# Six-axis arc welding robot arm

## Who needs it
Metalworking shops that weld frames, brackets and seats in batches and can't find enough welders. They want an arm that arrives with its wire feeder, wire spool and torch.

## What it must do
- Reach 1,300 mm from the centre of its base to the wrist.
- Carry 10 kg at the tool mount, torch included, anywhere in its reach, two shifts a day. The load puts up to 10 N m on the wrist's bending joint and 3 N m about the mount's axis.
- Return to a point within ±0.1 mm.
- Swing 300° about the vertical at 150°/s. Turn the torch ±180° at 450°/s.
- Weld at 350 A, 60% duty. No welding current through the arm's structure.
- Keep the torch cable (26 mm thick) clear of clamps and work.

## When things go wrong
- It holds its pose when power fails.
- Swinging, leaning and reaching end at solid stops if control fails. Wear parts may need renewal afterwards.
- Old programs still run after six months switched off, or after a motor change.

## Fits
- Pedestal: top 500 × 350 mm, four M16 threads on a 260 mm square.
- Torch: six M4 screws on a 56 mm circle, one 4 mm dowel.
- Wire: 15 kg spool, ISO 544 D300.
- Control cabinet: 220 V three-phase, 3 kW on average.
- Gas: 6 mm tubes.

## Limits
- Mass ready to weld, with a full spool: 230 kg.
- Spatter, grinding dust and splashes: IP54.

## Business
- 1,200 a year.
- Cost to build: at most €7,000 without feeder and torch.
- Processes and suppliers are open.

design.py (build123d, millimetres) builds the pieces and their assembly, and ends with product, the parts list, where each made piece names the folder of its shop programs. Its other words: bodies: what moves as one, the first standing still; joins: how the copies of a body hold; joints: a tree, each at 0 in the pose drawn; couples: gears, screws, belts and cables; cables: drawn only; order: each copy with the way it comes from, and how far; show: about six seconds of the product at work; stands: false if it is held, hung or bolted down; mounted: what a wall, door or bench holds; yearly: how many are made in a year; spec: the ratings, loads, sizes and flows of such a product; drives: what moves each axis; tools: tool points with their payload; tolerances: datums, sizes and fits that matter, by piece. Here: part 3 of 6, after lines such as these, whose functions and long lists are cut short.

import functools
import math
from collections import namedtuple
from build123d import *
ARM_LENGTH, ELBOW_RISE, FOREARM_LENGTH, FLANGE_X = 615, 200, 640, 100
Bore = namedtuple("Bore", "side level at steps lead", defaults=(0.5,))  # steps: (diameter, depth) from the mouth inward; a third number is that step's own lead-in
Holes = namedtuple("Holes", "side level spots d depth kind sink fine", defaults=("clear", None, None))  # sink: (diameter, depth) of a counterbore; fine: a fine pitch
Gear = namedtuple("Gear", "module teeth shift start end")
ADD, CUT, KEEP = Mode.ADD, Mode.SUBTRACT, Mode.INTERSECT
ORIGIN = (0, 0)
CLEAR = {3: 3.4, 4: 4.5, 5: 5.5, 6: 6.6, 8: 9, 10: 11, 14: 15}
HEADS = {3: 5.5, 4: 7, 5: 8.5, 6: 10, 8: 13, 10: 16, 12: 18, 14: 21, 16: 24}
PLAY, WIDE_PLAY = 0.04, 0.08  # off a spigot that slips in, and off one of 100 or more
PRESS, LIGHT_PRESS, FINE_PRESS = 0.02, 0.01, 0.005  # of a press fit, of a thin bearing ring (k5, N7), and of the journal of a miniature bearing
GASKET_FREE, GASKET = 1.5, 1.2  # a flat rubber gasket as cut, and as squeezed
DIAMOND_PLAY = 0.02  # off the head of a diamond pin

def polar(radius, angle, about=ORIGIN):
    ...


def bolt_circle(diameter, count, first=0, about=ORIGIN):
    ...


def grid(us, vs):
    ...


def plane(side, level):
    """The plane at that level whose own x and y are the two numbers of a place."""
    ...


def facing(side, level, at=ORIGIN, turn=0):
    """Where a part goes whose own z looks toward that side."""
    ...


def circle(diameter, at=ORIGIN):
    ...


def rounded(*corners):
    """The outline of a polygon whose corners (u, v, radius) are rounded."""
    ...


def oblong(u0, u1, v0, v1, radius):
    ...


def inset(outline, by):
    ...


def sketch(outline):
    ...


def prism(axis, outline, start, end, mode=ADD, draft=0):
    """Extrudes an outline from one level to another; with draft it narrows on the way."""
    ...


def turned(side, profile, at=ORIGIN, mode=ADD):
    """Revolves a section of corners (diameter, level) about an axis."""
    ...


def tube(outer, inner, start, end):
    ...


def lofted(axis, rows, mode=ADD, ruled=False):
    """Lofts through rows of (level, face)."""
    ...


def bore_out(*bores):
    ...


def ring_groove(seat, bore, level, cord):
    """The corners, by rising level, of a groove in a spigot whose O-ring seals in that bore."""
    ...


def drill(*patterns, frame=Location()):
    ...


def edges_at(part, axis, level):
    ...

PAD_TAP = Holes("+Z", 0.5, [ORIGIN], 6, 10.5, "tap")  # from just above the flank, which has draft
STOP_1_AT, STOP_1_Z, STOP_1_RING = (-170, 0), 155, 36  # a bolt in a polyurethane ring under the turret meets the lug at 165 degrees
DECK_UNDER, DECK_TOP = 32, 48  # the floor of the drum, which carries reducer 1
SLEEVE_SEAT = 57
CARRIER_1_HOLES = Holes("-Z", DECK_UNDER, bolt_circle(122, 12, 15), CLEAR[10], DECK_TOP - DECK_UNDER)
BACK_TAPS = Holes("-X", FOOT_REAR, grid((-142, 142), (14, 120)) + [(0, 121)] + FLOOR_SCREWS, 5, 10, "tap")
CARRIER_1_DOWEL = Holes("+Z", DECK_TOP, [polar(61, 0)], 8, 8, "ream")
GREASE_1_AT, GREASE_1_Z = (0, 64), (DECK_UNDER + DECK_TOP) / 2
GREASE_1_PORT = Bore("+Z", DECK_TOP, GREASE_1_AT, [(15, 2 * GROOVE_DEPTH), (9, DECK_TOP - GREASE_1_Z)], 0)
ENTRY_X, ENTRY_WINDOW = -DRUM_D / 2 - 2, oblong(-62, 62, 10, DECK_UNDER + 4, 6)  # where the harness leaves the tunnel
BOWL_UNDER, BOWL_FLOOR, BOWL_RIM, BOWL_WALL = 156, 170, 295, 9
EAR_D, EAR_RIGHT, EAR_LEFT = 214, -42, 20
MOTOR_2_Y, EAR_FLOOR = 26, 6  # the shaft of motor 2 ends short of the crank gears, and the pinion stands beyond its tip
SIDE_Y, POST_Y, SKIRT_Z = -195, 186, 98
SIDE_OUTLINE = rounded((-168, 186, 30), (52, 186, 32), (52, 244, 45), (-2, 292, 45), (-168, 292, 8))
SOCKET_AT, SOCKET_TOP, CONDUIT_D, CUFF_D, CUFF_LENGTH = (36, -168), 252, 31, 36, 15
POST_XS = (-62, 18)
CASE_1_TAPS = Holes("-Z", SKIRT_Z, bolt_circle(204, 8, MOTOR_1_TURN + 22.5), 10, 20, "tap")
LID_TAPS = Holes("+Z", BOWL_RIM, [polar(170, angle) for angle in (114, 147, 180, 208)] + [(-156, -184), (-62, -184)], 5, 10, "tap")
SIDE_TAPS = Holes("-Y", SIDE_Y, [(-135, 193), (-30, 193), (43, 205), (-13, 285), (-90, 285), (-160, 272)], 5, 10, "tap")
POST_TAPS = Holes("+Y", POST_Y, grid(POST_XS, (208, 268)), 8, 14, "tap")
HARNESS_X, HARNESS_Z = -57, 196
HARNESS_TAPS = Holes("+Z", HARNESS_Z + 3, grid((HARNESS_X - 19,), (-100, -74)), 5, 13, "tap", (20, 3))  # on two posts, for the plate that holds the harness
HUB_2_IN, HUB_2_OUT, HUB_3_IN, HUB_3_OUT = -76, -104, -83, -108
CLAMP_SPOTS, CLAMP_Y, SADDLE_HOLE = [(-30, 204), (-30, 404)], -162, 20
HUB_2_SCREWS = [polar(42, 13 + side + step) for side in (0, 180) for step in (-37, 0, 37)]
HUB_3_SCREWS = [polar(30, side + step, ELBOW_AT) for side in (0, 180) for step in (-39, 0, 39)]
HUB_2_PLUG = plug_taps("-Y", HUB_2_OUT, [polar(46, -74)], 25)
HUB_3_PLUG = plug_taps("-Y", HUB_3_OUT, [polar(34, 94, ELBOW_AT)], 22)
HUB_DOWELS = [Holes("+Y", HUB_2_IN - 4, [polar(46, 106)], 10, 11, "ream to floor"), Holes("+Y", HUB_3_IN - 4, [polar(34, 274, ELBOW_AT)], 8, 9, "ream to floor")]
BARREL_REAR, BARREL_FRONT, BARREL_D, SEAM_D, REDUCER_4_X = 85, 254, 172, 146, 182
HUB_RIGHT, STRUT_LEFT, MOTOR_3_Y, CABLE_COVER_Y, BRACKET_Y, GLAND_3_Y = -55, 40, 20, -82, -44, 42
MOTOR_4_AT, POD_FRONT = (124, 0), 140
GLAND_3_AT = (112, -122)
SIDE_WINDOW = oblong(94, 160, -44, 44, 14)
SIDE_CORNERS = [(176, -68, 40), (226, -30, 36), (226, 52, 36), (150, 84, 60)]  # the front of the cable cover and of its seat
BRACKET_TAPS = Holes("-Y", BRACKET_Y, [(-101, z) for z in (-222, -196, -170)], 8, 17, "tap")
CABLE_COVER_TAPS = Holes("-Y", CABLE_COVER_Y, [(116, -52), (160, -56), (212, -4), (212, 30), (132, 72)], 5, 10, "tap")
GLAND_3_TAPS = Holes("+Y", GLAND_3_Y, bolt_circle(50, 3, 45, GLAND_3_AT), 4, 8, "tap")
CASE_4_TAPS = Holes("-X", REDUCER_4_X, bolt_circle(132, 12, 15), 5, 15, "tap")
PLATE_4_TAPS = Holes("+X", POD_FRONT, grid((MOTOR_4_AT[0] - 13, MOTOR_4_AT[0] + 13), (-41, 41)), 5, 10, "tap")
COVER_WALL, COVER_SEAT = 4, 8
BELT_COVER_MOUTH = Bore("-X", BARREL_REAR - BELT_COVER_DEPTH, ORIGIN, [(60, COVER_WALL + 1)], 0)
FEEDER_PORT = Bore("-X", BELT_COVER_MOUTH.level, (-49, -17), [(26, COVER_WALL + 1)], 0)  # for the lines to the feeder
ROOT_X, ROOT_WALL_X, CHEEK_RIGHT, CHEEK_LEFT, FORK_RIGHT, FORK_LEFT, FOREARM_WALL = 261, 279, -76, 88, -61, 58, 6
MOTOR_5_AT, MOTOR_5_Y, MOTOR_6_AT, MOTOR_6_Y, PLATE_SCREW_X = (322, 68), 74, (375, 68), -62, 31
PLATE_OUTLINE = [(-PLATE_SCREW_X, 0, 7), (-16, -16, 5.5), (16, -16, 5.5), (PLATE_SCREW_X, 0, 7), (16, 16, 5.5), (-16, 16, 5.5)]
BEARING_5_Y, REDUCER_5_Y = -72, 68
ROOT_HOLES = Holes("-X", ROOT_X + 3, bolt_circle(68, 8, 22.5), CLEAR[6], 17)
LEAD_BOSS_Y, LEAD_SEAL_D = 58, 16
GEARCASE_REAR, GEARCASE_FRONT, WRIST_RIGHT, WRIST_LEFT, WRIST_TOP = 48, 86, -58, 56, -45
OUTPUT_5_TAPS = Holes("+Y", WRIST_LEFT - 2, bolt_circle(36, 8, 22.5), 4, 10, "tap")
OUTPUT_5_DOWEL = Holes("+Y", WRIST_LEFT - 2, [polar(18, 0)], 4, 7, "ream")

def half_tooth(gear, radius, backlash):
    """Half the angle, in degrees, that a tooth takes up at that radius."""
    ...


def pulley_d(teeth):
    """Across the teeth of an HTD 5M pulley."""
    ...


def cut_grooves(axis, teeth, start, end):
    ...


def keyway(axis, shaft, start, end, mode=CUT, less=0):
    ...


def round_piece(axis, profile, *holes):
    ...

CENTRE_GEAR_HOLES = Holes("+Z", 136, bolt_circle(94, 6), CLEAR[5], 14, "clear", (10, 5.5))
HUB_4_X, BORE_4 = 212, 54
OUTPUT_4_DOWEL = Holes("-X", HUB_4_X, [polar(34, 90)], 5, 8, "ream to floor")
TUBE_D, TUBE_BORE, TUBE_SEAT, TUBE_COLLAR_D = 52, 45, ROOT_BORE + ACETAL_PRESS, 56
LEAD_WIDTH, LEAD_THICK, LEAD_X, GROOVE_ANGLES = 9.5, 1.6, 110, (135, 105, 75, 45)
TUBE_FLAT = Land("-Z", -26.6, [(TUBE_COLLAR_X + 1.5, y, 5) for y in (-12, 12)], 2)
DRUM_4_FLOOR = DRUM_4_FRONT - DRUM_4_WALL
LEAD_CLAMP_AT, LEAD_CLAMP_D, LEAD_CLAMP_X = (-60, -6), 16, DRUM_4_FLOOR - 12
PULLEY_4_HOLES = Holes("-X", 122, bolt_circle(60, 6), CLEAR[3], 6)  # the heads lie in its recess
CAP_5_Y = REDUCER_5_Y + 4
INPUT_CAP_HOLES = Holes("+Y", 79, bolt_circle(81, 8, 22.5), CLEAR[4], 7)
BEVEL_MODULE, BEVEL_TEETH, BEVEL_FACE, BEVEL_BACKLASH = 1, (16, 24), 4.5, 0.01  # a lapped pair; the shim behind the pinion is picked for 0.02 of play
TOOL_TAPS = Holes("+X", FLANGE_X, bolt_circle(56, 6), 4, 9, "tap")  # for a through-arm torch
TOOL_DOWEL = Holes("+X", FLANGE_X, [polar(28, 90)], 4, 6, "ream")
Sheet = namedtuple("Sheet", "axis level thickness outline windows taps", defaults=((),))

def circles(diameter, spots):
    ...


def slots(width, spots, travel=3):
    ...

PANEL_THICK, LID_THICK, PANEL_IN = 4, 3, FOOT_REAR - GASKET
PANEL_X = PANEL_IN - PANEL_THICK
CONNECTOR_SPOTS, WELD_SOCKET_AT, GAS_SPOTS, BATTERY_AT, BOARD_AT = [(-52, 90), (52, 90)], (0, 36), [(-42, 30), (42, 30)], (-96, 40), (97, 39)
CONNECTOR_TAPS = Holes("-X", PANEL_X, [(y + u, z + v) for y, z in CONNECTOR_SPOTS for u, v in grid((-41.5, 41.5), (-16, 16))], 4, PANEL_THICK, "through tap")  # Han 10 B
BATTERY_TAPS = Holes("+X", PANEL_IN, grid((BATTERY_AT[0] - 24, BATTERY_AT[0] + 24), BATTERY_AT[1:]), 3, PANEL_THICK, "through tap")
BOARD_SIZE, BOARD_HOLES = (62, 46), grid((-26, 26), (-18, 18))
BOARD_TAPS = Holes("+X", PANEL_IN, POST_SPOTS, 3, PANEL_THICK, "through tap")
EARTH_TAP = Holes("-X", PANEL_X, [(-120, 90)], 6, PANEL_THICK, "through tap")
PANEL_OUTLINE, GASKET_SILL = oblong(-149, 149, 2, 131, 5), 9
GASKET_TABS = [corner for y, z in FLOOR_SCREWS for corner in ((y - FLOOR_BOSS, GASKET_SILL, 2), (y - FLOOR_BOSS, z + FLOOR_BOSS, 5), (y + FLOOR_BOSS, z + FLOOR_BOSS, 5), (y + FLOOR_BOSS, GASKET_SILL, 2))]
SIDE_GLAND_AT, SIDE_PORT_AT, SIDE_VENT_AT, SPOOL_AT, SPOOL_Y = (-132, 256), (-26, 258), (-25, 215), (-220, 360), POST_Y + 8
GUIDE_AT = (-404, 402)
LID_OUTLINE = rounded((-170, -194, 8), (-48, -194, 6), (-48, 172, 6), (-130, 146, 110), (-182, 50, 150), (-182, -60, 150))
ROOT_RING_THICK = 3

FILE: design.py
SHEETS = {
    "connector plate": Sheet("X", PANEL_X, PANEL_THICK, PANEL_OUTLINE, circles(5.5, BACK_TAPS.spots) + [oblong(y - 35, y + 35, z - 17.5, z + 17.5, 2) for y, z in CONNECTOR_SPOTS] + circles(20.5, [WELD_SOCKET_AT]) + circles(12.5, GAS_SPOTS), (CONNECTOR_TAPS, BATTERY_TAPS, BOARD_TAPS, EARTH_TAP)),
    "connector gasket": Sheet("X", 0, GASKET_FREE, PANEL_OUTLINE, circles(5.5, BACK_TAPS.spots) + [rounded((-134, GASKET_SILL, 5), *GASKET_TABS, (134, GASKET_SILL, 5), (134, 125, 5), (12, 125, 3), (12, 111, 6), (-12, 111, 6), (-12, 125, 3), (-134, 125, 5))]),
    "turret lid": Sheet("Z", BOWL_RIM, LID_THICK, LID_OUTLINE, circles(5.5, LID_TAPS.spots)),
    "side plate": Sheet("Y", SIDE_Y - 2, 2, SIDE_OUTLINE, circles(5.5, SIDE_TAPS.spots) + circles(32.5, [SIDE_GLAND_AT]) + circles(14, [SIDE_PORT_AT]) + circles(4, [SIDE_VENT_AT])),
    "cable cover gasket": Sheet("Y", 0, GASKET_FREE, rounded((BARREL_REAR, -68, 3), *SIDE_CORNERS, (BARREL_REAR, 84, 3)), circles(5.5, CABLE_COVER_TAPS.spots) + [SIDE_WINDOW]),
    "root ring": Sheet("X", ROOT_WALL_X, ROOT_RING_THICK, circle(79), circles(CLEAR[6], ROOT_HOLES.spots) + [[(0, 0, TUBE_COLLAR_D / 2 + 0.25), *[(y, TUBE_FLAT.level + 0.8, 1) for y in (-9.2, 9.2)]]]),
    "gland plate": Sheet("Y", GLAND_3_Y, 2, circle(60, GLAND_3_AT), circles(4.5, GLAND_3_TAPS.spots) + circles(30, [GLAND_3_AT])),
    "spool bracket": Sheet("Y", POST_Y, 8, [(POST_XS[0], 192, 16), (POST_XS[1], 192, 16), (POST_XS[1], 268, 16), (*SPOOL_AT, 38), (*GUIDE_AT, 14), (-330, 100, -236)], circles(9, [*POST_TAPS.spots, GUIDE_AT]) + circles(11, [SPOOL_AT]) + circles(30, [(-112, 300)])),
    "motor 4 plate": Sheet("X", 0, 5, oblong(-33, 33, -48, 48, 8), circles(50.3, [ORIGIN]) + slots(5.5, [(y - MOTOR_4_AT[0], z) for y, z in PLATE_4_TAPS.spots]), (Holes("+X", 5, bolt_circle(70, 4, 45), 5, 5, "through tap"),)),
    "wrist motor plate": Sheet("Z", -4, 4, PLATE_OUTLINE, circles(30.3, [ORIGIN]) + slots(4.5, grid((-PLATE_SCREW_X, PLATE_SCREW_X), (0,)), 2.5), (Holes("+Z", 0, bolt_circle(46, 4, 45), 4, 4, "through tap"),)),
}


def sheet_piece(name):
    axis, level, thickness, outline, windows, taps = SHEETS[name]
    with BuildPart() as piece:
        prism(axis, outline, level, level + thickness)
        add([prism(axis, window, level, level + thickness, Mode.PRIVATE) for window in windows], mode=CUT)
        drill(*taps)
    return piece.part


def make_connector_plate():
    return sheet_piece("connector plate")


def make_connector_gasket():
    return sheet_piece("connector gasket")


def make_turret_lid():
    return sheet_piece("turret lid")


def make_side_plate():
    return sheet_piece("side plate")


def make_cable_cover_gasket():
    return sheet_piece("cable cover gasket")


def make_root_ring():
    """It spreads the load of the forearm's screws on the aluminium."""
    return sheet_piece("root ring")


def make_gland_plate():
    return sheet_piece("gland plate")


def make_spool_bracket():
    return sheet_piece("spool bracket")


def make_motor_4_plate():
    return sheet_piece("motor 4 plate")


def make_wrist_motor_plate():
    return sheet_piece("wrist motor plate")


FEEDER_FOOT, BRACKET_THICK, BRACKET_BEND, SHELF_Y, SHELF_X = -48, 6, 10, 22, (-196, -88)
WEB_TOP = FEEDER_FOOT - BRACKET_THICK - BRACKET_BEND
WEB_CORNERS = [(-116, -236, 10), (SHELF_X[1], -236, 10), (SHELF_X[1], WEB_TOP + 20, 1), (SHELF_X[0], WEB_TOP + 20, 1), (SHELF_X[0], WEB_TOP - 14, 10)]
WEB_WINDOWS = circles(9, BRACKET_TAPS.spots) + [[(-116, -134, 10), (-114, -92, 10), (-148, -90, 10)]]
FEEDER_SPOTS = grid((-180, -104), (-22, 8))
FEEDER_HOLES = Holes("+Z", FEEDER_FOOT, FEEDER_SPOTS, CLEAR[6], BRACKET_THICK)


def make_feeder_bracket():
    outer = BRACKET_Y - BRACKET_THICK
    with BuildPart() as bracket:
        prism("Y", rounded(*WEB_CORNERS), outer, BRACKET_Y)
        prism("Z", oblong(-300, 0, -100, 0, 1), WEB_TOP, 0, CUT)
        add([prism("Y", window, outer, BRACKET_Y, Mode.PRIVATE) for window in WEB_WINDOWS], mode=CUT)
        with BuildPart() as shelf:
            prism("X", oblong(outer, 100, WEB_TOP - 50, FEEDER_FOOT, BRACKET_BEND + BRACKET_THICK), *SHELF_X)
            prism("X", oblong(BRACKET_Y, 100, WEB_TOP - 50, FEEDER_FOOT - BRACKET_THICK, BRACKET_BEND), *SHELF_X, CUT)
            prism("Z", rounded((SHELF_X[0], -100, 1), (SHELF_X[1], -100, 1), (SHELF_X[1], SHELF_Y, 8), (SHELF_X[0], SHELF_Y, 8)), WEB_TOP, 0, KEEP)
        drill(FEEDER_HOLES)
    return bracket.part


HARNESS_AT, HARNESS_HOLE, HARNESS_THICK, HARNESS_BEND = (-130, 244), 50, 3, 3
HARNESS_FOOT_X, HARNESS_SIDES, HARNESS_ROOT = HARNESS_X - 31, (-122, -62), HARNESS_Z + HARNESS_THICK + HARNESS_BEND
HARNESS_HEAD = [(HARNESS_SIDES[1] - 6, HARNESS_ROOT + 4, 6), (*HARNESS_AT, HARNESS_HOLE / 2 + 8), (HARNESS_SIDES[0] - 3, HARNESS_ROOT + 3, -3)]


def harness_outline(foot):
    """The upright of the harness plate, carried on down to that level."""
    return [(y + side * 5, foot + 5, 5) for y, side in zip(HARNESS_SIDES, (1, -1))] + HARNESS_HEAD


def make_harness_plate():
    """An angle at the mouth of the cable box, far from the sleeve and from the conduit, so that the harness arches freely to both."""
    front = HARNESS_X + HARNESS_THICK
    with BuildPart() as plate:
        prism("X", harness_outline(HARNESS_Z - 10), HARNESS_X, front)
        prism("Z", circle(600), HARNESS_ROOT, 0, CUT)
        prism("X", circle(HARNESS_HOLE, HARNESS_AT), HARNESS_X, front, CUT)
        with BuildPart() as foot:
            prism("Y", oblong(-150, front, HARNESS_Z, 300, HARNESS_BEND + HARNESS_THICK), *HARNESS_SIDES)
            prism("Y", oblong(-150, HARNESS_X, HARNESS_Z + HARNESS_THICK, 300, HARNESS_BEND), *HARNESS_SIDES, CUT)
            prism("Z", oblong(HARNESS_FOOT_X, 0, *HARNESS_SIDES, 5), 0, HARNESS_ROOT, KEEP)
        drill(Holes("-Z", HARNESS_Z, HARNESS_TAPS.spots, CLEAR[5], HARNESS_THICK))
    return plate.part


WELD_CABLE_D = 16  # a welding cable for robots, 70 mm2 in fine strands
SADDLE_THICK, SADDLE_WIDTH, SADDLE_LENGTH, SADDLE_SPAN, SADDLE_TOP_BEND, SADDLE_FOOT_BEND = 1.5, 16, 54, WELD_CABLE_D - 0.5, 6, 1.5


def make_saddle_clamp():
    def hat(by):
        half, top, foot = SADDLE_SPAN / 2 + by, SADDLE_SPAN + by, SADDLE_FOOT_BEND + SADDLE_THICK - by
        side = [(50, -20, 1), (50, by, 1), (half, by, foot), (half, top, SADDLE_TOP_BEND + by)]
        return rounded(*side, *[(-x, z, r) for x, z, r in side[::-1]])
    with BuildPart() as clamp:
        prism("Y", hat(SADDLE_THICK), -SADDLE_WIDTH / 2, SADDLE_WIDTH / 2)
        prism("Y", hat(0), -SADDLE_WIDTH / 2, SADDLE_WIDTH / 2, CUT)
        prism("Z", oblong(-SADDLE_LENGTH / 2, SADDLE_LENGTH / 2, -SADDLE_WIDTH / 2, SADDLE_WIDTH / 2, 4), -1, 30, KEEP)
        drill(Holes("+Z", SADDLE_THICK, grid((-SADDLE_HOLE, SADDLE_HOLE), (0,)), CLEAR[5], SADDLE_THICK))
    return clamp.part


def make_battery_board():
    with BuildPart() as board:
        prism("Z", oblong(-BOARD_SIZE[0] / 2, BOARD_SIZE[0] / 2, -BOARD_SIZE[1] / 2, BOARD_SIZE[1] / 2, 2), 0, 1.6)
        drill(Holes("+Z", 1.6, BOARD_HOLES, 3.2, 1.6))
    return board.part


# ---------------------------------------------------------------- Servo motors: flange on z = 0, shaft toward -z
Servo = namedtuple("Servo", "name frame length cap_d cap pilot pilot_length pitch screw shaft shaft_length flange grams")
SERVOS = {
    1: Servo("AC servo motor 110 frame 220 V 1.5 kW 4.8 N m 5000 rpm, 24 V brake 8 N m, 17-bit absolute encoder, keyed plugs, oil seal", 110, 145, 84, 26, 95, 5, 130, 8, 19, 48, 12, 6800),
    2: Servo("AC servo motor 130 frame 220 V 2 kW 6.4 N m 5000 rpm, 24 V brake 12 N m, 17-bit absolute encoder, keyed plugs, oil seal", 130, 132, 92, 26, 110, 5, 145, 8, 22, 32, 13, 8600),
    3: Servo("AC servo motor 110 frame 220 V 1 kW 3.2 N m 5000 rpm, 24 V brake 5 N m, 17-bit absolute encoder, keyed plugs, oil seal", 110, 112, 84, 24, 95, 5, 130, 8, 19, 42, 12, 5400),
    4: Servo("AC servo motor 60 frame 220 V 400 W 1.27 N m 5000 rpm, 24 V brake 1.5 N m, 17-bit absolute encoder, keyed plugs", 60, 98, 56, 20, 50, 3, 70, 5, 14, 30, 7, 1600),
    5: Servo("AC servo motor 40 frame 220 V 150 W 0.48 N m 6000 rpm, 24 V brake 0.5 N m, 17-bit absolute encoder, keyed plugs", 40, 88, 38, 20, 30, 2.5, 46, 4, 8, 25, 6, 650),
}
SERVOS[6] = SERVOS[5]
OIL_SEAL_D, OIL_SEAL_WIDTH = 35, 7  # a lip seal in the pilot of each large motor, which keeps the grease of the reducer off the brake and the encoder
SERVO_RIBS = ((0.165, 2.5), (0.2, 2.5), (0.245, 4.5))  # on each side of the large motors: how far from its middle, in frames, and how thick
PLUG_SIZES = {130: ((36, 28, 18), (22, 16, 12)), 110: ((32, 26, 18), (20, 16, 12)), 60: ((18, 16, 11), (14, 11, 9)), 40: ((15, 16, 10), (11, 12, 10))}  # by frame: length, width and height


def servo_sockets(servo):
    """Where the plugs sit, and their sizes: one for the winding and the brake, one for the encoder. The smallest motor has them on its end."""
    if servo.frame == 40:
        places = [facing("+Z", servo.length + servo.cap, (x, 0)) for x in (-6, 8.5)]
    else:
        places = [facing("+X", servo.frame / 2, (0, round(0.72 * servo.length))), facing("+X", servo.cap_d / 2 + 2, (0, servo.length + servo.cap / 2))]
    return dict(zip(("power", "encoder"), zip(places, PLUG_SIZES[servo.frame])))


def plug_key(width):
    return [(-width / 8, 0, width / 4), (width / 5, 0, width / 8)]


@functools.cache
def servo_plug(length, width, height):
    with BuildPart() as plug:
        prism("Z", oblong(-length / 2, length / 2, -width / 2, width / 2, 2), 0, height)
        fillet(edges_at(plug, "Z", height), 1.5)
        prism("Z", inset(plug_key(width), 0.05), 0, -2.5)
    return plug.part


def servo_bore(servo):
    return round(servo.frame * 0.78)

@functools.cache
def servo_housing(servo):
    frame, length, corners = servo.frame, servo.length, bolt_circle(servo.pitch, 4, 45)
    square, pilot = oblong(-frame / 2, frame / 2, -frame / 2, frame / 2, frame / 9), servo.pilot - (WIDE_PLAY if servo.pilot >= 100 else PLAY)
    with BuildPart() as housing:
        prism("Z", square, 0, length)
        for (x, y), (u, v) in zip(corners, bolt_circle(2 * frame, 4, 45)):
            prism("Z", [(x, y, 0.8 * servo.screw + 1.2), (u, v, frame * 0.36)], servo.flange, length, CUT)
        shield = length - round(frame / 10)
        for level in (servo.flange, shield):  # the seams of the two end shields
            add(prism("Z", inset(square, -1), level, level + 0.6, Mode.PRIVATE) - prism("Z", inset(square, 0.5), level, level + 0.6, Mode.PRIVATE), mode=CUT)
        if frame > 60:
            ribs = [circle(thick, polar(side * across * frame, turn + 90, polar(frame / 2 - 0.3, turn))) for across, thick in SERVO_RIBS for side in (-1, 1) for turn in range(0, 360, 90)]
            add([prism("Z", rib, servo.flange + 0.6, shield, Mode.PRIVATE) for rib in ribs])
            add([Pos(*at, length) * screw_head(8.5) for at in bolt_circle((servo.cap_d + servo.pitch) / 2 - 7, 4, 45)])  # of the tie screws
        turned("Z", [(0, -servo.pilot_length), (pilot, -servo.pilot_length, 0.5), (pilot, 0), (servo.cap_d, 0), (servo.cap_d, length + servo.cap, servo.cap / 7), (0, length + servo.cap)])
        drill(Holes("+Z", servo.flange, corners, CLEAR[servo.screw], servo.flange))
        bore, hole, seat, room = servo_bore(servo), servo.shaft + 0.5, round(1.7 * servo.shaft) + 2, servo.cap_d - 6
        front = [(0, -9), (hole, -9), (hole, servo.flange - 5), (seat, servo.flange - 5), (seat, servo.flange), (bore, servo.flange)]
        turned("Z", front + [(bore, length - 6), (seat, length - 6), (seat, length - 0.7), (hole, length - 0.7), (hole, length), (room, length), (room, length + servo.cap - 4), (0, length + servo.cap - 4)], mode=CUT)
        if frame > 60:
            bore_out(Bore("-Z", -servo.pilot_length, ORIGIN, [(OIL_SEAL_D, OIL_SEAL_WIDTH)]))
        for place, (long, wide, _) in servo_sockets(servo).values():
            add(place * prism("Z", oblong(-long / 2, long / 2, -wide / 2, wide / 2, 2), 0, -3.5, Mode.PRIVATE))
            add(place * prism("Z", plug_key(wide), 0, -3, Mode.PRIVATE), mode=CUT)
    return housing.part


def servo_span(servo):
    return servo.flange + 1, round(servo.length * 0.68)


@functools.cache
def servo_stator(servo):
    (start, end), bore = servo_span(servo), servo_bore(servo)
    gap, head = round(bore * 0.62), round(servo.frame / 11)
    return round_piece("Z", [(gap + 3, start), (bore - 4, start), (bore - 4, start + head), (bore, start + head), (bore, end - head), (bore - 4, end - head), (bore - 4, end), (gap + 3, end), (gap + 3, end - head), (gap, end - head), (gap, start + head), (gap + 3, start + head)])


def shaft_taps(servo):
    return [Holes("-Z", -servo.shaft_length, [ORIGIN], 6, 14, "tap")] * (servo.shaft > 14)


@functools.cache
def servo_bearing(servo):
    return ring(round(1.7 * servo.shaft) + 2, servo.shaft + 0.02, 5)


@functools.cache
def servo_rotor(servo):
    (start, end), magnets, shaft = servo_span(servo), round(servo_bore(servo) * 0.62) - 1, servo.shaft - PRESS
    with BuildPart() as rotor:
        turned("Z", [(0, -servo.shaft_length), (shaft, -servo.shaft_length, 0.5), (shaft, start - 0.9), (shaft + 4, start - 0.9), (shaft + 4, start + 5), (magnets, start + 5), (magnets, end - 5), (shaft, end - 5), (shaft, servo.length + servo.cap / 2), (0, servo.length + servo.cap / 2)])
        keyway("Z", servo.shaft, 2 - servo.shaft_length, -servo.shaft_length * 0.4, ADD, 0.05)
        drill(*shaft_taps(servo))
    return rotor.part


@functools.cache
def servo_brake(servo):
    start, end, bore = servo_span(servo)[1] + 2, servo.length - 6, servo_bore(servo)
    return round_piece("Z", [(servo.shaft + 0.2, start), (bore - 2, start), (bore - 2, start + 3), (bore - 12, start + 3), (bore - 12, start + 5), (bore, start + 5), (bore, end), (servo.shaft + 0.2, end)])


@functools.cache
def servo_encoder(servo):
    return round_piece("Z", tube(min(servo.cap_d - 9, 48), servo.shaft + 0.2, servo.length, servo.length + servo.cap - 8))


# ---------------------------------------------------------------- Reducers
REDUCERS = {
    1: "hollow cycloidal reducer RV-50C, ratio 32.54, 490 N m, with main bearings and centre pinion",
    2: "cycloidal reducer RV-40E, ratio 121, 412 N m, with main bearings and input gear",
    3: "cycloidal reducer RV-20E, ratio 121, 167 N m, with main bearings and input gear",
    4: "hat-type strain wave reducer size 32, ratio 50, 76 N m, with crossed roller bearing; made to order with a bore of 54 in its wave generator, whose bearing is 60 x 80",
    5: "flat strain wave reducer size 20, ratio 50, 17 N m, with crossed roller bearing, greased for life",
}
Cycloid = namedtuple("Cycloid", "side face spigot pilot flange_d flange end rear bore cranks", defaults=((),))  # levels rise from the output face toward the motor
FIRST_STAGE, CYCLOID_PINS = 3, 40  # of reducers 2 and 3, which gives 121; the input gear and the crank gears are drawn at their pitch circles
CYCLOIDS = {
    1: Cycloid("Z", DECK_TOP, 150, 182, 222, (SKIRT_Z - 24, SKIRT_Z), SKIRT_Z + 18, SKIRT_Z + 18, SLEEVE_SEAT),
    2: Cycloid("Y", HUB_2_IN - 4, 128, 160, 190, (EAR_RIGHT - 24, EAR_RIGHT), EAR_RIGHT + 20, EAR_RIGHT + 23, 20, (-35, 35)),
    3: Cycloid("Y", HUB_3_IN - 4, 100, 124, 145, (HUB_RIGHT - 20, HUB_RIGHT), HUB_RIGHT + 17, HUB_RIGHT + 20, 20, (-29, 29)),
}
CASE_HOLES = {
    1: Holes("-Z", CYCLOIDS[1].flange[0], CASE_1_TAPS.spots, CLEAR[10], 24),
    2: Holes("-Y", CYCLOIDS[2].flange[0], bolt_circle(175, 16, 11.25), CLEAR[8], 24),
    3: Holes("-Y", CYCLOIDS[3].flange[0], bolt_circle(135, 16, 11.25), CLEAR[6], 20),
    4: Holes("-X", REDUCER_4_X - 12, CASE_4_TAPS.spots, CLEAR[5], 12),
    5: Holes("+Y", CAP_5_Y, INPUT_CAP_HOLES.spots, CLEAR[4], 4),
}
OUTPUT_TAPS = {
    1: Holes("-Z", DECK_TOP, CARRIER_1_HOLES.spots, 10, 22, "tap"),
    2: Holes("-Y", CYCLOIDS[2].face, HUB_2_SCREWS, 14, 24, "tap"),
    3: Holes("-Y", CYCLOIDS[3].face, [(x, z - ARM_LENGTH) for x, z in HUB_3_SCREWS], 10, 22, "tap"),
    4: Holes("+X", HUB_4_X, ROOT_HOLES.spots, 6, 14, "through tap"),
}
INPUT_TAPS = {1: Holes("+Z", 122, CENTRE_GEAR_HOLES.spots, 5, 11, "through tap"), 4: Holes("-X", 128, PULLEY_4_HOLES.spots, 3, 9, "tap")}
OUTPUT_5_HOLES = Holes("+Y", WRIST_LEFT + 6, OUTPUT_5_TAPS.spots, CLEAR[4], 8)
OUTPUT_DOWELS = {
    1: Holes("-Z", DECK_TOP, CARRIER_1_DOWEL.spots, 8, 10, "ream"),
    2: Holes("-Y", CYCLOIDS[2].face, HUB_DOWELS[0].spots, 10, 12, "ream"),
    3: Holes("-Y", CYCLOIDS[3].face, [(x, z - ARM_LENGTH) for x, z in HUB_DOWELS[1].spots], 8, 10, "ream"),
    4: Holes("+X", HUB_4_X, OUTPUT_4_DOWEL.spots, 5, 7, "ream"),
    5: Holes("+Y", OUTPUT_5_HOLES.level, OUTPUT_5_DOWEL.spots, 4, 8),
}
CRANK_MOUTHS = {axis: Holes("-Y", CYCLOIDS[axis].face, [(x, z - rise) for x, z in plug.spots], 10, 8) for axis, plug, rise in ((2, HUB_2_PLUG, 0), (3, HUB_3_PLUG, ARM_LENGTH))}  # grease comes through here
CRANK_MOUTHS[1] = Holes("-Z", DECK_TOP, [GREASE_1_AT], GREASE_1_PORT.steps[1][0], CYCLOIDS[1].end - DECK_TOP)
O_RING_SEAT = 8


def cycloid_race(unit, play):
    """The line between case and carrier, with the shoulders of the two main bearings."""
    wide, start = unit.pilot - 12 + play, unit.flange[0] - 4
    return [(wide, start), (wide, start + 10 + play / 2), (wide - 10, start + 10 + play / 2), (wide - 10, unit.end - 10 - play / 2), (wide, unit.end - 10 - play / 2), (wide, unit.end)]


def input_pitch_d(unit):
    return 2 * unit.cranks[1] / (1 + FIRST_STAGE)


def cycloid_case(axis):
    unit = CYCLOIDS[axis]
    (near, far), pilot = unit.flange, unit.pilot - WIDE_PLAY
    outside = [(pilot, unit.end, 1), *ring_groove(pilot, unit.pilot, far + O_RING_SEAT, 2)[::-1], (pilot, far), (unit.flange_d, far, 0.5), (unit.flange_d, near, 0.5), (pilot, near), (pilot, near - 4)]
    return round_piece(unit.side, cycloid_race(unit, 0.1) + outside, CASE_HOLES[axis])


def cycloid_carrier(axis):
    unit = CYCLOIDS[axis]
    front = [(unit.bore * (axis == 1), unit.face), (unit.spigot - WIDE_PLAY, unit.face, 0.5), (unit.spigot - WIDE_PLAY, unit.flange[0] - 4)]
    if axis == 1:
        back = [(114, unit.end), (114, 110.9), (74, 110.9), (74, 82.9), (unit.bore, 82.9)]
    else:
        back = [(unit.pilot - 30, unit.end), (unit.pilot - 30, unit.rear), (unit.bore, unit.rear), (unit.bore, unit.flange[1] - 10), (0, unit.flange[1] - 10)]
    with BuildPart() as carrier:
        turned(unit.side, front + cycloid_race(unit, 0) + back)
        drill(OUTPUT_TAPS[axis], OUTPUT_DOWELS[axis], CRANK_MOUTHS[axis])
        for z in unit.cranks:
            prism("Y", circle(FIRST_STAGE * input_pitch_d(unit), (0, z)), unit.rear, unit.rear + 7)  # the spur gear of a crank
    return carrier.part


def make_centre_pinion():
    return round_piece("Z", [(SLEEVE_SEAT, 83), (73.9, 83, 1), (73.9, 111), (112, 111), (112, 122), (70, 122), (70, 118.8), (SLEEVE_SEAT, 118.8)], INPUT_TAPS[1])


INPUT_GEAR_HOLES = {axis: Holes("-Z", CYCLOIDS[axis].rear - y, [ORIGIN], CLEAR[6], y - CYCLOIDS[axis].rear - SERVOS[axis].shaft_length) for axis, y in ((2, MOTOR_2_Y), (3, MOTOR_3_Y))}


def input_gear(axis):
    """A keyed sleeve on the motor's shaft, with the pinion beyond its tip; in the motor's own frame."""
    shaft, tip, end = SERVOS[axis].shaft, -SERVOS[axis].shaft_length, INPUT_GEAR_HOLES[axis].level
    pinion, sleeve = input_pitch_d(CYCLOIDS[axis]) - 0.2, shaft + 12
    with BuildPart() as gear:
        turned("Z", [(0, end), (pinion, end, 0.5), (pinion, tip - 4), (sleeve, tip - 4, 1), (sleeve, -7), (shaft, -7, 0.5), (shaft, tip), (0, tip)])
        keyway("Z", shaft, tip, -6)
        drill(INPUT_GEAR_HOLES[axis])
    return gear.part


def make_axis_4_reducer_case():
    return round_piece("X", [(66.1, 150), (100, 150, 1), (100, 170), (142, 170, 0.5), (142, REDUCER_4_X), (122 - WIDE_PLAY, REDUCER_4_X), (122 - WIDE_PLAY, 190, 0.5), (112, 190), (112, 208), (100.1, 208), (100.1, 205.05), (104.1, 203), (100.1, 200.95), (100.1, 195), (80.1, 195), (80.1, 175), (66.1, 175)], CASE_HOLES[4])


def make_axis_4_reducer_output():
    return round_piece("X", [(BORE_4, 195.1), (100, 195.1), (100, 201), (104, 203), (100, 205), (100, HUB_4_X + 2), (85, HUB_4_X + 2, 0.3), (85, HUB_4_X), (BORE_4, HUB_4_X)], OUTPUT_TAPS[4], OUTPUT_DOWELS[4])


def make_axis_4_wave_generator():
    return round_piece("X", [(BORE_4, 128), (66 - PLAY, 128, 0.3), (66 - PLAY, 175.1), (80, 175.1), (80, 195), (BORE_4, 195)], INPUT_TAPS[4])


def make_axis_5_reducer_case():
    return round_piece("Y", [(56.1, 58.5), (71, 58.5, 0.5), (71, REDUCER_5_Y), (90 - PLAY, REDUCER_5_Y, 0.5), (90 - PLAY, CAP_5_Y), (62, CAP_5_Y), (62, 75), (52.1, 75), (52.1, 66.6), (56.1, 66.6), (56.1, 64.05), (60.1, 62), (56.1, 59.95)], CASE_HOLES[5])


def make_axis_5_reducer_output():
    return round_piece("Y", [(0, WRIST_LEFT - 2), (56 - PLAY, WRIST_LEFT - 2, 0.3), (56 - PLAY, 60), (60, 62), (56, 64), (56, 66.5), (52, 66.5), (52, 74.5), (50, 74.5), (50, WRIST_LEFT + 6), (0, WRIST_LEFT + 6)], OUTPUT_5_HOLES, OUTPUT_DOWELS[5])


def make_axis_5_wave_generator():
    with BuildPart() as generator:
        turned("Y", [(8, 67.5), (49.9, 67.5), (49.9, 74.5), (38, 74.5), (38, 72), (16, 72), (16, 74.5), (8, 74.5)])
        keyway("Y", 8, 67, 75)
    return generator.part


# ---------------------------------------------------------------- Other bought parts, along z
@functools.cache
def screw(standard, d, length):
    head, shank = HEADS[d], [(d, -length, d / 12), (0, -length)]
    profile, top = {
        "ISO4762": ([(0, d), (head, d, d / 10), (head, 0), (d, 0)], d),
        "ISO7380": ([(0, 0.55 * d), (0.8 * d, 0.55 * d), (1.7 * d, 0.22 * d), (1.9 * d, 0.08 * d), (1.9 * d, 0), (d, 0)], 0.55 * d),
        "ISO10642": ([(0, 0), (2.24 * d, 0), (d, -0.62 * d)], 0),
        "ISO4026": ([(0, 0), (d, 0)], 0),
    }[standard]
    with BuildPart() as piece:
        turned("Z", profile + shank)
        with BuildSketch(Plane.XY.offset(top)):
            RegularPolygon(d * (0.42 if standard == "ISO4762" else 0.28), 6, major_radius=False)
        extrude(amount=-0.45 * d, mode=CUT)
    return piece.part


@functools.cache
def screw_head(d):
    """The head of one of a bought unit's own screws."""
    with BuildPart() as head:
        turned("Z", [(0, 0), (d, 0), (d, 3, 0.4), (0, 3)])
        with BuildSketch(Plane.XY.offset(3)):
            RegularPolygon(d / 4, 6, major_radius=False)
        extrude(amount=-2, mode=CUT)
    return head.part


@functools.cache
def ring(outer, inner, length):
    return round_piece("Z", tube(outer, inner, 0, length))


def inner_ring(bore, outer, width):
    """The two rings meet at the race, with no balls, rollers or seals between them."""
    race = round(bore + 0.32 * (outer - bore), 1)
    return round_piece("Z", [(bore, 0, outer / 150), (race, 0), (race, width), (bore, width, outer / 150)])


def outer_ring(bore, outer, width):
    race = round(bore + 0.32 * (outer - bore), 1) + 0.1
    return round_piece("Z", [(race, 0), (outer, 0, max(0.3, outer / 150)), (outer, width, max(0.3, outer / 150)), (race, width)])


def lip_seal(shaft, outer, width):
    """A narrow seal, as robot joints have; its lip is drawn 0.2 into the shaft, and its rubber jacket 0.1 into the seat."""
    middle = (shaft + outer) / 2
    return round_piece("Z", [(outer + 0.2, 0), (outer + 0.2, width), (shaft + 1, width), (shaft - 0.4, width * 0.3), (shaft + 1.2, width * 0.15), (middle - 0.5, width * 0.7), (outer - 2, width * 0.7), (outer - 2, 0)])


def o_ring(inside, cord):
    with BuildPart() as piece:
        Torus((inside + cord) / 2, cord / 2)
    return piece.part


def grommet(hole, wall, lip=3.5):
    """Its groove sits tight in the hole."""
    rim = hole + 2 * lip
    return round_piece("Z", [(0, -2.5), (rim, -2.5, 1), (rim, 0), (hole + 0.4, 0), (hole + 0.4, wall), (rim, wall), (rim, wall + 2.5, 1), (0, wall + 2.5)])


TORCH_CABLE_D, MOTOR_4_LEAD_D, ENCODER_LEAD_D = 26, 7, 5
Line = namedtuple("Line", "d entry heading sleeve")  # its place in the cable entry of the base, the angle at which it comes to the sleeve of axis 1, and its place there
HARNESS = {
    "welding": Line(WELD_CABLE_D, (37, 21), -30, (11.5, 8)),
    "gas 1": Line(6, (-49, 16), 45, (10.5, -4)),
    "gas 2": Line(6, (-15, 30), 15, (-9, -3)),
    "user": Line(8, (53, 20), -75, (2.5, -1)),
    "power trunk": Line(14, (17, 25), -5, (-5, 8)),
    "signal trunk": Line(9, (3, 18), 5, (-17, -1)),
    "power 1": Line(12, (-30, 20), 25, (-5, -13)),
    "power 2": Line(12, (-49, 27), 50, (8.5, -13.5)),
    "encoder 1": Line(ENCODER_LEAD_D, (-25, 31), 25, (-16.5, -9)),
    "encoder 2": Line(ENCODER_LEAD_D, (55, 29), -95, (17.5, -6)),
}
FEEDER_LINES = [(8, (1, 7), 145), (6, (-3, -1), 225), (6, (2, -7.5), 255)]  # the user cable and the two gas tubes: diameter, place in their port, and angle round the feeder's socket
ELBOW_LEADS = [(9, (-5, -5)), (ENCODER_LEAD_D, (6, -6)), (MOTOR_4_LEAD_D, (-6, 6)), (ENCODER_LEAD_D, (6, 6))]  # of motors 3 and 4: diameter, and place in the gland plate
LEAD_SEAL_SPOTS = (-2.5, 2.5)


def pierced(blank, holes):
    """A rubber insert with a hole of that outline for each line, which it seals and grips."""
    with BuildPart() as insert:
        add(blank)
        add([prism("Z", outline, -20, 20, Mode.PRIVATE) for outline in holes], mode=CUT)
    return insert.part


def make_cable_entry():
    """It shuts the rear box, with the board and the live studs, off from the room under the deck. Drawn at its free size."""
    with BuildPart() as block:
        prism("Z", inset(ENTRY_WINDOW, -0.8), 0, 12)
        prism("Z", inset(ENTRY_WINDOW, -1.8), 0, -3)
    return pierced(block.part, [circle(line.d, line.entry) for line in HARNESS.values()])


def make_harness_grommet():
    """With the cable entry it keeps the twist of axis 1 off the plugs."""
    return pierced(grommet(HARNESS_HOLE, HARNESS_THICK), [circle(line.d, line.sleeve) for name, line in HARNESS.items() if name != "welding"])


def make_lead_grommet():
    return pierced(grommet(30, 2), [circle(d, at) for d, at in ELBOW_LEADS])


def make_feeder_line_grommet():
    return pierced(grommet(FEEDER_PORT.steps[0][0], COVER_WALL, 1.8), [circle(d, at) for d, at, _ in FEEDER_LINES])


def make_torch_cable_grommet():
    """It closes the room of belt 4 at the rear. Its greased lip runs on the guide tube, and is drawn 0.2 into it."""
    with BuildPart() as seal:
        add(grommet(BELT_COVER_MOUTH.steps[0][0], COVER_WALL))
        turned("Z", [(0, -3), (TUBE_D + 5, -3), (TUBE_D - 0.4, 1.5), (TUBE_D - 0.4, 2.5), (TUBE_D + 5, COVER_WALL + 3), (0, COVER_WALL + 3)], mode=CUT)
    return seal.part


def make_lead_clamp():
    """A saddle that is pushed into the boss of the lead drum, which squeezes it on the four flat leads. Drawn at its free size."""
    length, half = DRUM_4_FLOOR - LEAD_CLAMP_X, len(GROOVE_ANGLES) * LEAD_THICK / 2
    with BuildPart() as clamp:
        turned("Z", [(0, 0), (LEAD_CLAMP_D + 1, 0), (LEAD_CLAMP_D + 1, length, 1), (0, length)])
        prism("Y", oblong(-half, half, LEAD_X - LEAD_WIDTH / 2 - LEAD_CLAMP_X, 2 * length, 0.3), -LEAD_CLAMP_D, LEAD_CLAMP_D, CUT)
    return clamp.part


def make_conduit_cuff():
    """Drawn 0.2 into the hole and into the conduit that it grips."""
    return round_piece("Z", [(CONDUIT_D - 0.4, 0), (CUFF_D + 0.4, 0, 0.8), (CUFF_D + 0.4, CUFF_LENGTH, 0.8), (CONDUIT_D - 0.4, CUFF_LENGTH)])


def make_lead_seal():
    """Drawn at its free size; its hole squeezes it round the leads."""
    blank = round_piece("Z", [(0, -6), (LEAD_SEAL_D + 1.4, -6, 1), (LEAD_SEAL_D + 1.4, 6, 1), (0, 6)])
    return pierced(blank, [oblong(x - LEAD_THICK / 2, x + LEAD_THICK / 2, -LEAD_WIDTH / 2, LEAD_WIDTH / 2, 0.5) for x in LEAD_SEAL_SPOTS])


PAD_STUD = 8


def stop_pad(stop):
    """Polyurethane, bonded to a steel foot with a stud."""
    return round_piece("Z", [(0, -PAD_STUD), (PAD_TAP.d, -PAD_STUD, 0.5), (PAD_TAP.d, 0), (stop.pad, 0), (stop.pad, stop.pad, 2), (0, stop.pad)])


def make_stop_ring():
    """Drawn 0.2 into the head that it is pushed over."""
    return round_piece("Z", [(HEADS[16] - 0.4, 0), (STOP_1_RING, 0), (STOP_1_RING, 16, 1.5), (HEADS[16] - 0.4, 16)])


def make_grease_plug():
    with BuildPart() as plug:
        turned("Z", [(0, -8), (10, -8, 0.8), (10, 0), (14, 0), (14, 3, 0.4), (0, 3)])
        with BuildSketch(Plane.XY.offset(3)):
            RegularPolygon(2.5, 6, major_radius=False)
        extrude(amount=-5, mode=CUT)
    return plug.part


def make_inlet_plug():
    with BuildPart() as plug:
        turned("Z", [(0, -8), (10, -8, 0.8), (10, 0, 0.5), (0, 0)])
        with BuildSketch():
            RegularPolygon(2.5, 6, major_radius=False)
        extrude(amount=-4, mode=CUT)
    return plug.part


def make_blanking_plug():
    return round_piece("Z", [(0, -4), (16, -4, 0.8), (16, -2), (14, -2), (14, 0), (19, 0), (19, 2, 1), (0, 2)])


def dowel(d, length):
    return round_piece("Z", [(0, 0), (d, 0, d / 10), (d, length, d / 10), (0, length)])


def diamond_pin(d, length, shank):
    """Its head bears on two narrow lands, so that it clocks a link without fighting the pilot."""
    land, waist, head = d / 8, d / 3, d - DIAMOND_PLAY
    with BuildPart() as pin:
        turned("Z", [(0, 0), (d + PRESS, 0, d / 10), (d + PRESS, shank), (head, shank), (head, length, d / 10), (0, length)])
        for side in (-1, 1):
            flank = [(side * x, y) for x, y in ((land, -d / 2), (d, -d / 2), (d, d / 2), (land, d / 2), (waist, 0))]
            extrude(plane("Z", shank) * Face(Wire.make_polygon(flank)), length, (0, 0, 1), mode=CUT)
    return pin.part


def parallel_key(keyseat, height):
    with BuildPart() as key:
        prism("X", inset(keyseat.outline, 0.01), keyseat.level, keyseat.level + height)
    return key.part


def motor_pulley(teeth, shaft, span, hub):
    """A flanged HTD 5M pulley with a keyway and a set screw in its hub, in the motor's frame."""
    (start, end), d = span, pulley_d(teeth)
    with BuildPart() as pulley:
        turned("Z", [(shaft, start - 1), (d + 4, start - 1), (d + 4, start), (d, start), (d, end), (d + 4, end), (d + 4, end + 1), (d * 0.7, end + 1), (d * 0.7, end + 1 + hub), (shaft, end + 1 + hub)])
        cut_grooves("Z", teeth, start, end)
        keyway("Z", shaft, start - 2, end + hub + 2)
        drill(pulley_set_tap(teeth, shaft, span, hub))
    return pulley.part


def pulley_set_tap(teeth, shaft, span, hub):
    return Holes("-X", -pulley_d(teeth) * 0.35, [(0, span[1] + 1 + hub / 2)], 3, pulley_d(teeth) * 0.35 - shaft / 2 + 0.4, "through tap")


def belt(axis, teeth, centres, middle, width):
    """An HTD 5M belt; its teeth are left off."""
    outline = [(*at, pulley_d(count) / 2) for at, count in zip(centres, teeth)]
    with BuildPart() as band:
        prism(axis, inset(outline, -1.7), middle - width / 2, middle + width / 2)
        prism(axis, outline, middle - width / 2, middle + width / 2, CUT)
    return band.part


def bevel_gear(teeth, mate, bore, hub_d, hub_end, pin_z, pin_turn=0):
    """A straight bevel gear with its apex at the origin, and a hole for a pin across its hub; its flanks are four facets each."""
    cone, pitch = math.atan2(teeth, mate), BEVEL_MODULE * teeth / 2
    spur, slant = Gear(BEVEL_MODULE, teeth / math.cos(cone), 0, 0, 0), pitch / math.sin(cone)
    back = pitch / math.cos(cone)
    heel = lambda rise: ((back + rise) * math.cos(cone), slant / math.cos(cone) - (back + rise) * math.sin(cone))
    flank = [(heel(rise)[0] / heel(rise)[1], half_tooth(spur, back + rise, BEVEL_BACKLASH) / math.cos(cone)) for rise in (BEVEL_MODULE * k for k in (-1.25, -0.6, 0, 0.5, 1))]
    star = [polar(r, (360 * k + 180) / teeth + side * half) for k in range(teeth) for side, run in ((-1, flank), (1, flank[::-1])) for r, half in run]
    toe, (root_r, root_z), (tip_r, tip_z) = 1 - BEVEL_FACE / slant, heel(-1.5 * BEVEL_MODULE), heel(1.3 * BEVEL_MODULE)
    with BuildPart() as gear:
        lofted("Z", [(z, Face(Wire.make_polygon([(u * z, v * z) for u, v in star]))) for z in (toe * tip_z - 0.5, root_z + 0.5)], ruled=True)
        turned("Z", [(0, toe * root_z), (2 * toe * root_r, toe * root_z), (2 * toe * tip_r, toe * tip_z), (2 * tip_r, tip_z), (2 * root_r, root_z), (0, root_z)], mode=KEEP)
        turned("Z", [(0, root_z - 0.3), (hub_d, root_z - 0.3), (hub_d, hub_end), (0, hub_end)])
        prism("Z", circle(bore), 0, hub_end, CUT)
        add(Rot(0, 0, pin_turn) * prism("Y", circle(2, (0, pin_z)), -hub_d, hub_d, Mode.PRIVATE), mode=CUT)
    return gear.part


def heavy_connector(*contacts):
    """A Han 10 B bulkhead housing with its insert and locking levers; contacts: diameter, columns and rows."""
    with BuildPart() as housing:
        prism("Z", oblong(-46.5, 46.5, -21.5, 21.5, 4), 0, 4)
        prism("Z", oblong(-36, 36, -21.5, 21.5, 4), 4, 27)
        prism("Z", oblong(-33, 33, -16.5, 16.5, 2), -16, 0)
        prism("Z", oblong(-32, 32, -17.5, 17.5, 2), 14, 27, CUT)
        add([prism("Z", circle(pin, at), 14, 24, Mode.PRIVATE) for pin, columns, rows in contacts for at in grid(columns, rows)])
        for y in (-23, 23):
            prism("Y", oblong(-30, 30, 15, 23, 3), y - 1.6, y + 1.6)
        drill(Holes("+Z", 4, grid((-41.5, 41.5), (-16, 16)), CLEAR[4], 4))
    return housing.part


def bulkhead(thread, body, height, bore, inside):
    """A fitting with a hexagon on z = 0 and its thread toward -z."""
    with BuildPart() as fitting:
        with BuildSketch():
            RegularPolygon(body / 2, 6, major_radius=False)
        extrude(amount=height / 3)
        turned("Z", [(0, -inside), (thread, -inside), (thread, 0), (body - 2, 0), (body - 2, height, body / 8), (0, height)])
        prism("Z", circle(bore), -inside, height, CUT)
    return fitting.part


def lock_nut(thread, flats, height):
    with BuildPart() as nut:
        with BuildSketch():
            RegularPolygon(flats / 2, 6, major_radius=False)
            Circle(thread / 2, mode=CUT)
        extrude(amount=height)
    return nut.part


def make_board_post():
    with BuildPart() as post:
        add(lock_nut(3, 5.5, 8))
        turned("Z", tube(3, 0, -3, 1))
    return post.part


def make_battery_pack():
    with BuildPart() as pack:
        prism("Z", [(-24, 0, 5), (24, 0, 5)], 0, 3)
        prism("Z", oblong(-17, 17, -27, 27, 4), 0, 17)
        fillet(edges_at(pack, "Z", 17), 3)
        drill(Holes("+Z", 3, grid((-24, 24), (0,)), CLEAR[3], 3))
    return pack.part


# The wire feeder, about axis 4, with the wire on that axis. Its gears, gas valve and wire way are left off
FEEDER_UNDER = -34
FEEDER_TAPS = Holes("-Z", FEEDER_FOOT, FEEDER_SPOTS, 6, 9, "tap")
FEEDER_OUTLET_X, FEEDER_INLET_X = 14, -244
FEEDER_SCREW_SEATS = Holes("-Y", -51, [(-250, 82), (-238, 6), (-204, 42), (-209, 8), (-196, -20), (-150, 42), (-102, 40), (-76, 30), (-75, 14), (-87, 9)], 6.5, 1)


def make_feeder_case():
    with BuildPart() as case:
        prism("Y", rounded((-212, -33, 30), (-160, -33, 20), (-140, -8, 30), (-64, -4, 10), (-64, 38, 14), (-104, 48, 60), (-168, 52, 70), (-262, 98, 12), (-274, 50, 70), (-248, -2, 90)), -45, -12)
        fillet(edges_at(case, "Y", -45), 3)
        prism("Y", [(-190, 0, 27), (-198, 34, 16)], -50, -40)
        prism("Y", oblong(-222, -62, FEEDER_UNDER, 34, 8), -30, 16)
        prism("Y", [(-218, -40, 0.6), (-218, 90, 0.6)], -46, -44, CUT)  # the seam of the gear case
        for at in FEEDER_SCREW_SEATS.spots:
            turned("Y", [(0, FEEDER_SCREW_SEATS.level), (9, FEEDER_SCREW_SEATS.level, 0.5), (9, -42), (0, -42)], at)
        drill(FEEDER_SCREW_SEATS)
        for at in grid((-176, -110), (-15, 15)):
            turned("Y", [(0, 24), (28, 24, 1), (28, 15), (0, 15)], at)  # the four feed rolls
        turned("X", [(0, FEEDER_INLET_X), (14, FEEDER_INLET_X, 1), (14, -220), (0, -220)])
    return case.part


def make_feeder_foot():
    """It insulates the feeder, which is at welding voltage, from the bracket and its screws."""
    with BuildPart() as foot:
        prism("Z", oblong(SHELF_X[0] + 2, SHELF_X[1] - 2, -30, 16, 4), FEEDER_FOOT, FEEDER_UNDER)
        drill(FEEDER_TAPS)
    return foot.part


def make_feeder_motor():
    return round_piece("Y", [(0, -12), (52, -12), (52, -6), (56, -6), (56, 78, 2), (36, 78), (36, 94, 2), (0, 94)])


def make_feeder_knob():
    return round_piece("Z", [(0, 34), (8, 34), (8, 62), (26, 62, 1), (26, 84, 4), (0, 84)])


def make_feeder_socket():
    return round_piece("X", [(0, -62), (46, -62), (46, -44, 2), (38, -44), (38, -30), (50, -30, 2), (50, -8, 2), (36, -8), (30, FEEDER_OUTLET_X), (0, FEEDER_OUTLET_X)])


# The spool, ISO 544 D300, on its braked hub.
SPOOL_HUB_TAP = Holes("-Y", SPOOL_Y, [ORIGIN], 10, 22, "tap")


def make_spool_hub():
    return round_piece("Y", [(0, SPOOL_Y), (70, SPOOL_Y), (70, SPOOL_Y + 10), (50, SPOOL_Y + 10), (50, SPOOL_Y + 112, 0.5), (40, SPOOL_Y + 112), (40, SPOOL_Y + 129, 1), (0, SPOOL_Y + 129)], SPOOL_HUB_TAP)


GUIDE_TAP, GUIDE_Y = Holes("-Y", SPOOL_Y, [GUIDE_AT], 8, 14, "tap"), SPOOL_Y + 24


def make_wire_guide():
    """A plastic stalk, which keeps the live wire off the bracket, with the quick coupling of the liner."""
    with BuildPart() as guide:
        turned("Y", tube(20, 0, SPOOL_Y, GUIDE_Y), GUIDE_AT)
        turned("Z", [(0, GUIDE_AT[1] - 18), (26, GUIDE_AT[1] - 18, 1), (26, GUIDE_AT[1] + 78, 3), (0, GUIDE_AT[1] + 78)], (GUIDE_AT[0], GUIDE_Y))
        drill(GUIDE_TAP, Holes("-Z", GUIDE_AT[1] - 18, [(GUIDE_AT[0], GUIDE_Y)], 3, 96, "countersunk", (16, 10)))
    return guide.part


def make_spool_nut():
    return round_piece("Y", [(40, SPOOL_Y + 113), (72, SPOOL_Y + 113, 1), (72, SPOOL_Y + 129, 3), (40, SPOOL_Y + 129)])


def make_spool():
    near, far = SPOOL_Y + 10, SPOOL_Y + 113
    with BuildPart() as spool:
        turned("Y", [(50.5, near), (300, near, 1), (300, near + 6), (190, near + 6), (190, far - 6), (300, far - 6), (300, far, 1), (50.5, far)])
        add([prism("Y", circle(46, at), near, far, Mode.PRIVATE) for at in bolt_circle(122, 6)], mode=CUT)
    return spool.part


def make_wire_coil():
    return round_piece("Y", tube(262, 190, SPOOL_Y + 16, SPOOL_Y + 107))


# The torch, about axis 6. Its ways for wire and gas, and the switch of its collision sensor, are left off
TORCH_HOLES = Holes("+X", FLANGE_X + 22, TOOL_TAPS.spots, CLEAR[4], 22, "clear", (7.5, 9))
TORCH_TAIL_X, NECK_BEND_X, NECK_RADIUS, NECK_ANGLE, NECK_STRAIGHT, TORCH_TIP = 165, 362, 60, 22, 46, 136
NECK = Pos(NECK_BEND_X, 0, -NECK_RADIUS) * Rot(0, NECK_ANGLE, 0) * Pos(0, 0, NECK_RADIUS)
NECK_SCREW_SEATS = Holes("-Y", -9, grid((329, 342), (-20,)), 5.5, 2)
BODY_SCREW_SEATS = [Holes("-Y", -13.5, [(178, 0)], 7, 3), Holes("-Y", -16.5, [(237, 0)], 7, 3)]


def octagon(flats):
    return rounded(*[(*at, 2) for at in bolt_circle(flats / math.cos(math.pi / 8), 8, 22.5)])


def make_torch_mount():
    with BuildPart() as mount:
        turned("X", [(46, FLANGE_X), (68, FLANGE_X), (68, FLANGE_X + 9), (74, FLANGE_X + 9, 1), (74, FLANGE_X + 22, 1.5), (46, FLANGE_X + 22, 1)])
        prism("Y", rounded((FLANGE_X + 12, -39, 3), (210, -39, 12), (226, -20, 2), (196, -20, 2), (196, -29, 2), (FLANGE_X + 12, -29, 1)), -9, 9)
        prism("X", [(-14, -33.5, 4.5), (14, -33.5, 4.5)], FLANGE_X + 12, 204)
        prism("X", octagon(46), 192, 226)
        prism("X", circle(32), 190, 230, CUT)
        drill(TORCH_HOLES, Holes("-X", FLANGE_X, TOOL_DOWEL.spots, 4, 6, "ream"), Holes("+Z", 23, [(210, 0)], 10, 4), Holes("-Y", -23, [(210, 0)], 10, 4))
    return mount.part


def make_torch_insulator():
    """Between the live body and the mount."""
    return round_piece("X", [(27, 190), (32, 190, 0.5), (32, 226), (38, 226), (38, 228), (27, 228)])


def make_torch_body():
    return round_piece("X", [(0, TORCH_TAIL_X), (27, TORCH_TAIL_X, 1), (27, 228), (33, 228, 1), (33, 246), (0, 246)], *BODY_SCREW_SEATS)


def make_collision_sensor():
    with BuildPart() as sensor:
        prism("X", octagon(46), 246, 280)
    return sensor.part


def make_torch_boot():
    return round_piece("X", [(0, 280), (38, 280), (38, 294), (31, 301), (35, 304), (35, 308), (27, 312), (29, 316), (25, 321), (0, 321)])


def make_neck_clamp():
    with BuildPart() as clamp:
        prism("X", oblong(-13, 13, -13, 13, 4), 321, 348)
        prism("X", oblong(-9, 9, -26, -8, 2), 323, 348)
        drill(NECK_SCREW_SEATS)
    return clamp.part


def make_torch_neck():
    with BuildPart() as neck:
        turned("X", tube(15, 0, 348, NECK_BEND_X))
        revolve(plane("X", NECK_BEND_X) * sketch(circle(15)), Axis((NECK_BEND_X, 0, -NECK_RADIUS), (0, 1, 0)), NECK_ANGLE)
        add(NECK * round_piece("X", tube(15, 0, 0, NECK_STRAIGHT)))
    return neck.part


def make_tip_holder():
    return round_piece("X", [(0, NECK_STRAIGHT), (17, NECK_STRAIGHT), (17, NECK_STRAIGHT + 9), (12, NECK_STRAIGHT + 9), (12, 100), (8, 104), (6, TORCH_TIP - 2), (0, TORCH_TIP - 2)])


def make_nozzle_insulator():
    return round_piece("X", tube(19, 12, NECK_STRAIGHT + 9, NECK_STRAIGHT + 24))


def make_gas_nozzle():
    return round_piece("X", [(12, NECK_STRAIGHT + 24), (20, NECK_STRAIGHT + 24), (20, 96), (19, 97), (20, 98), (20, 116), (17, TORCH_TIP), (14, TORCH_TIP), (16, 116), (16, 80), (12, 80)])
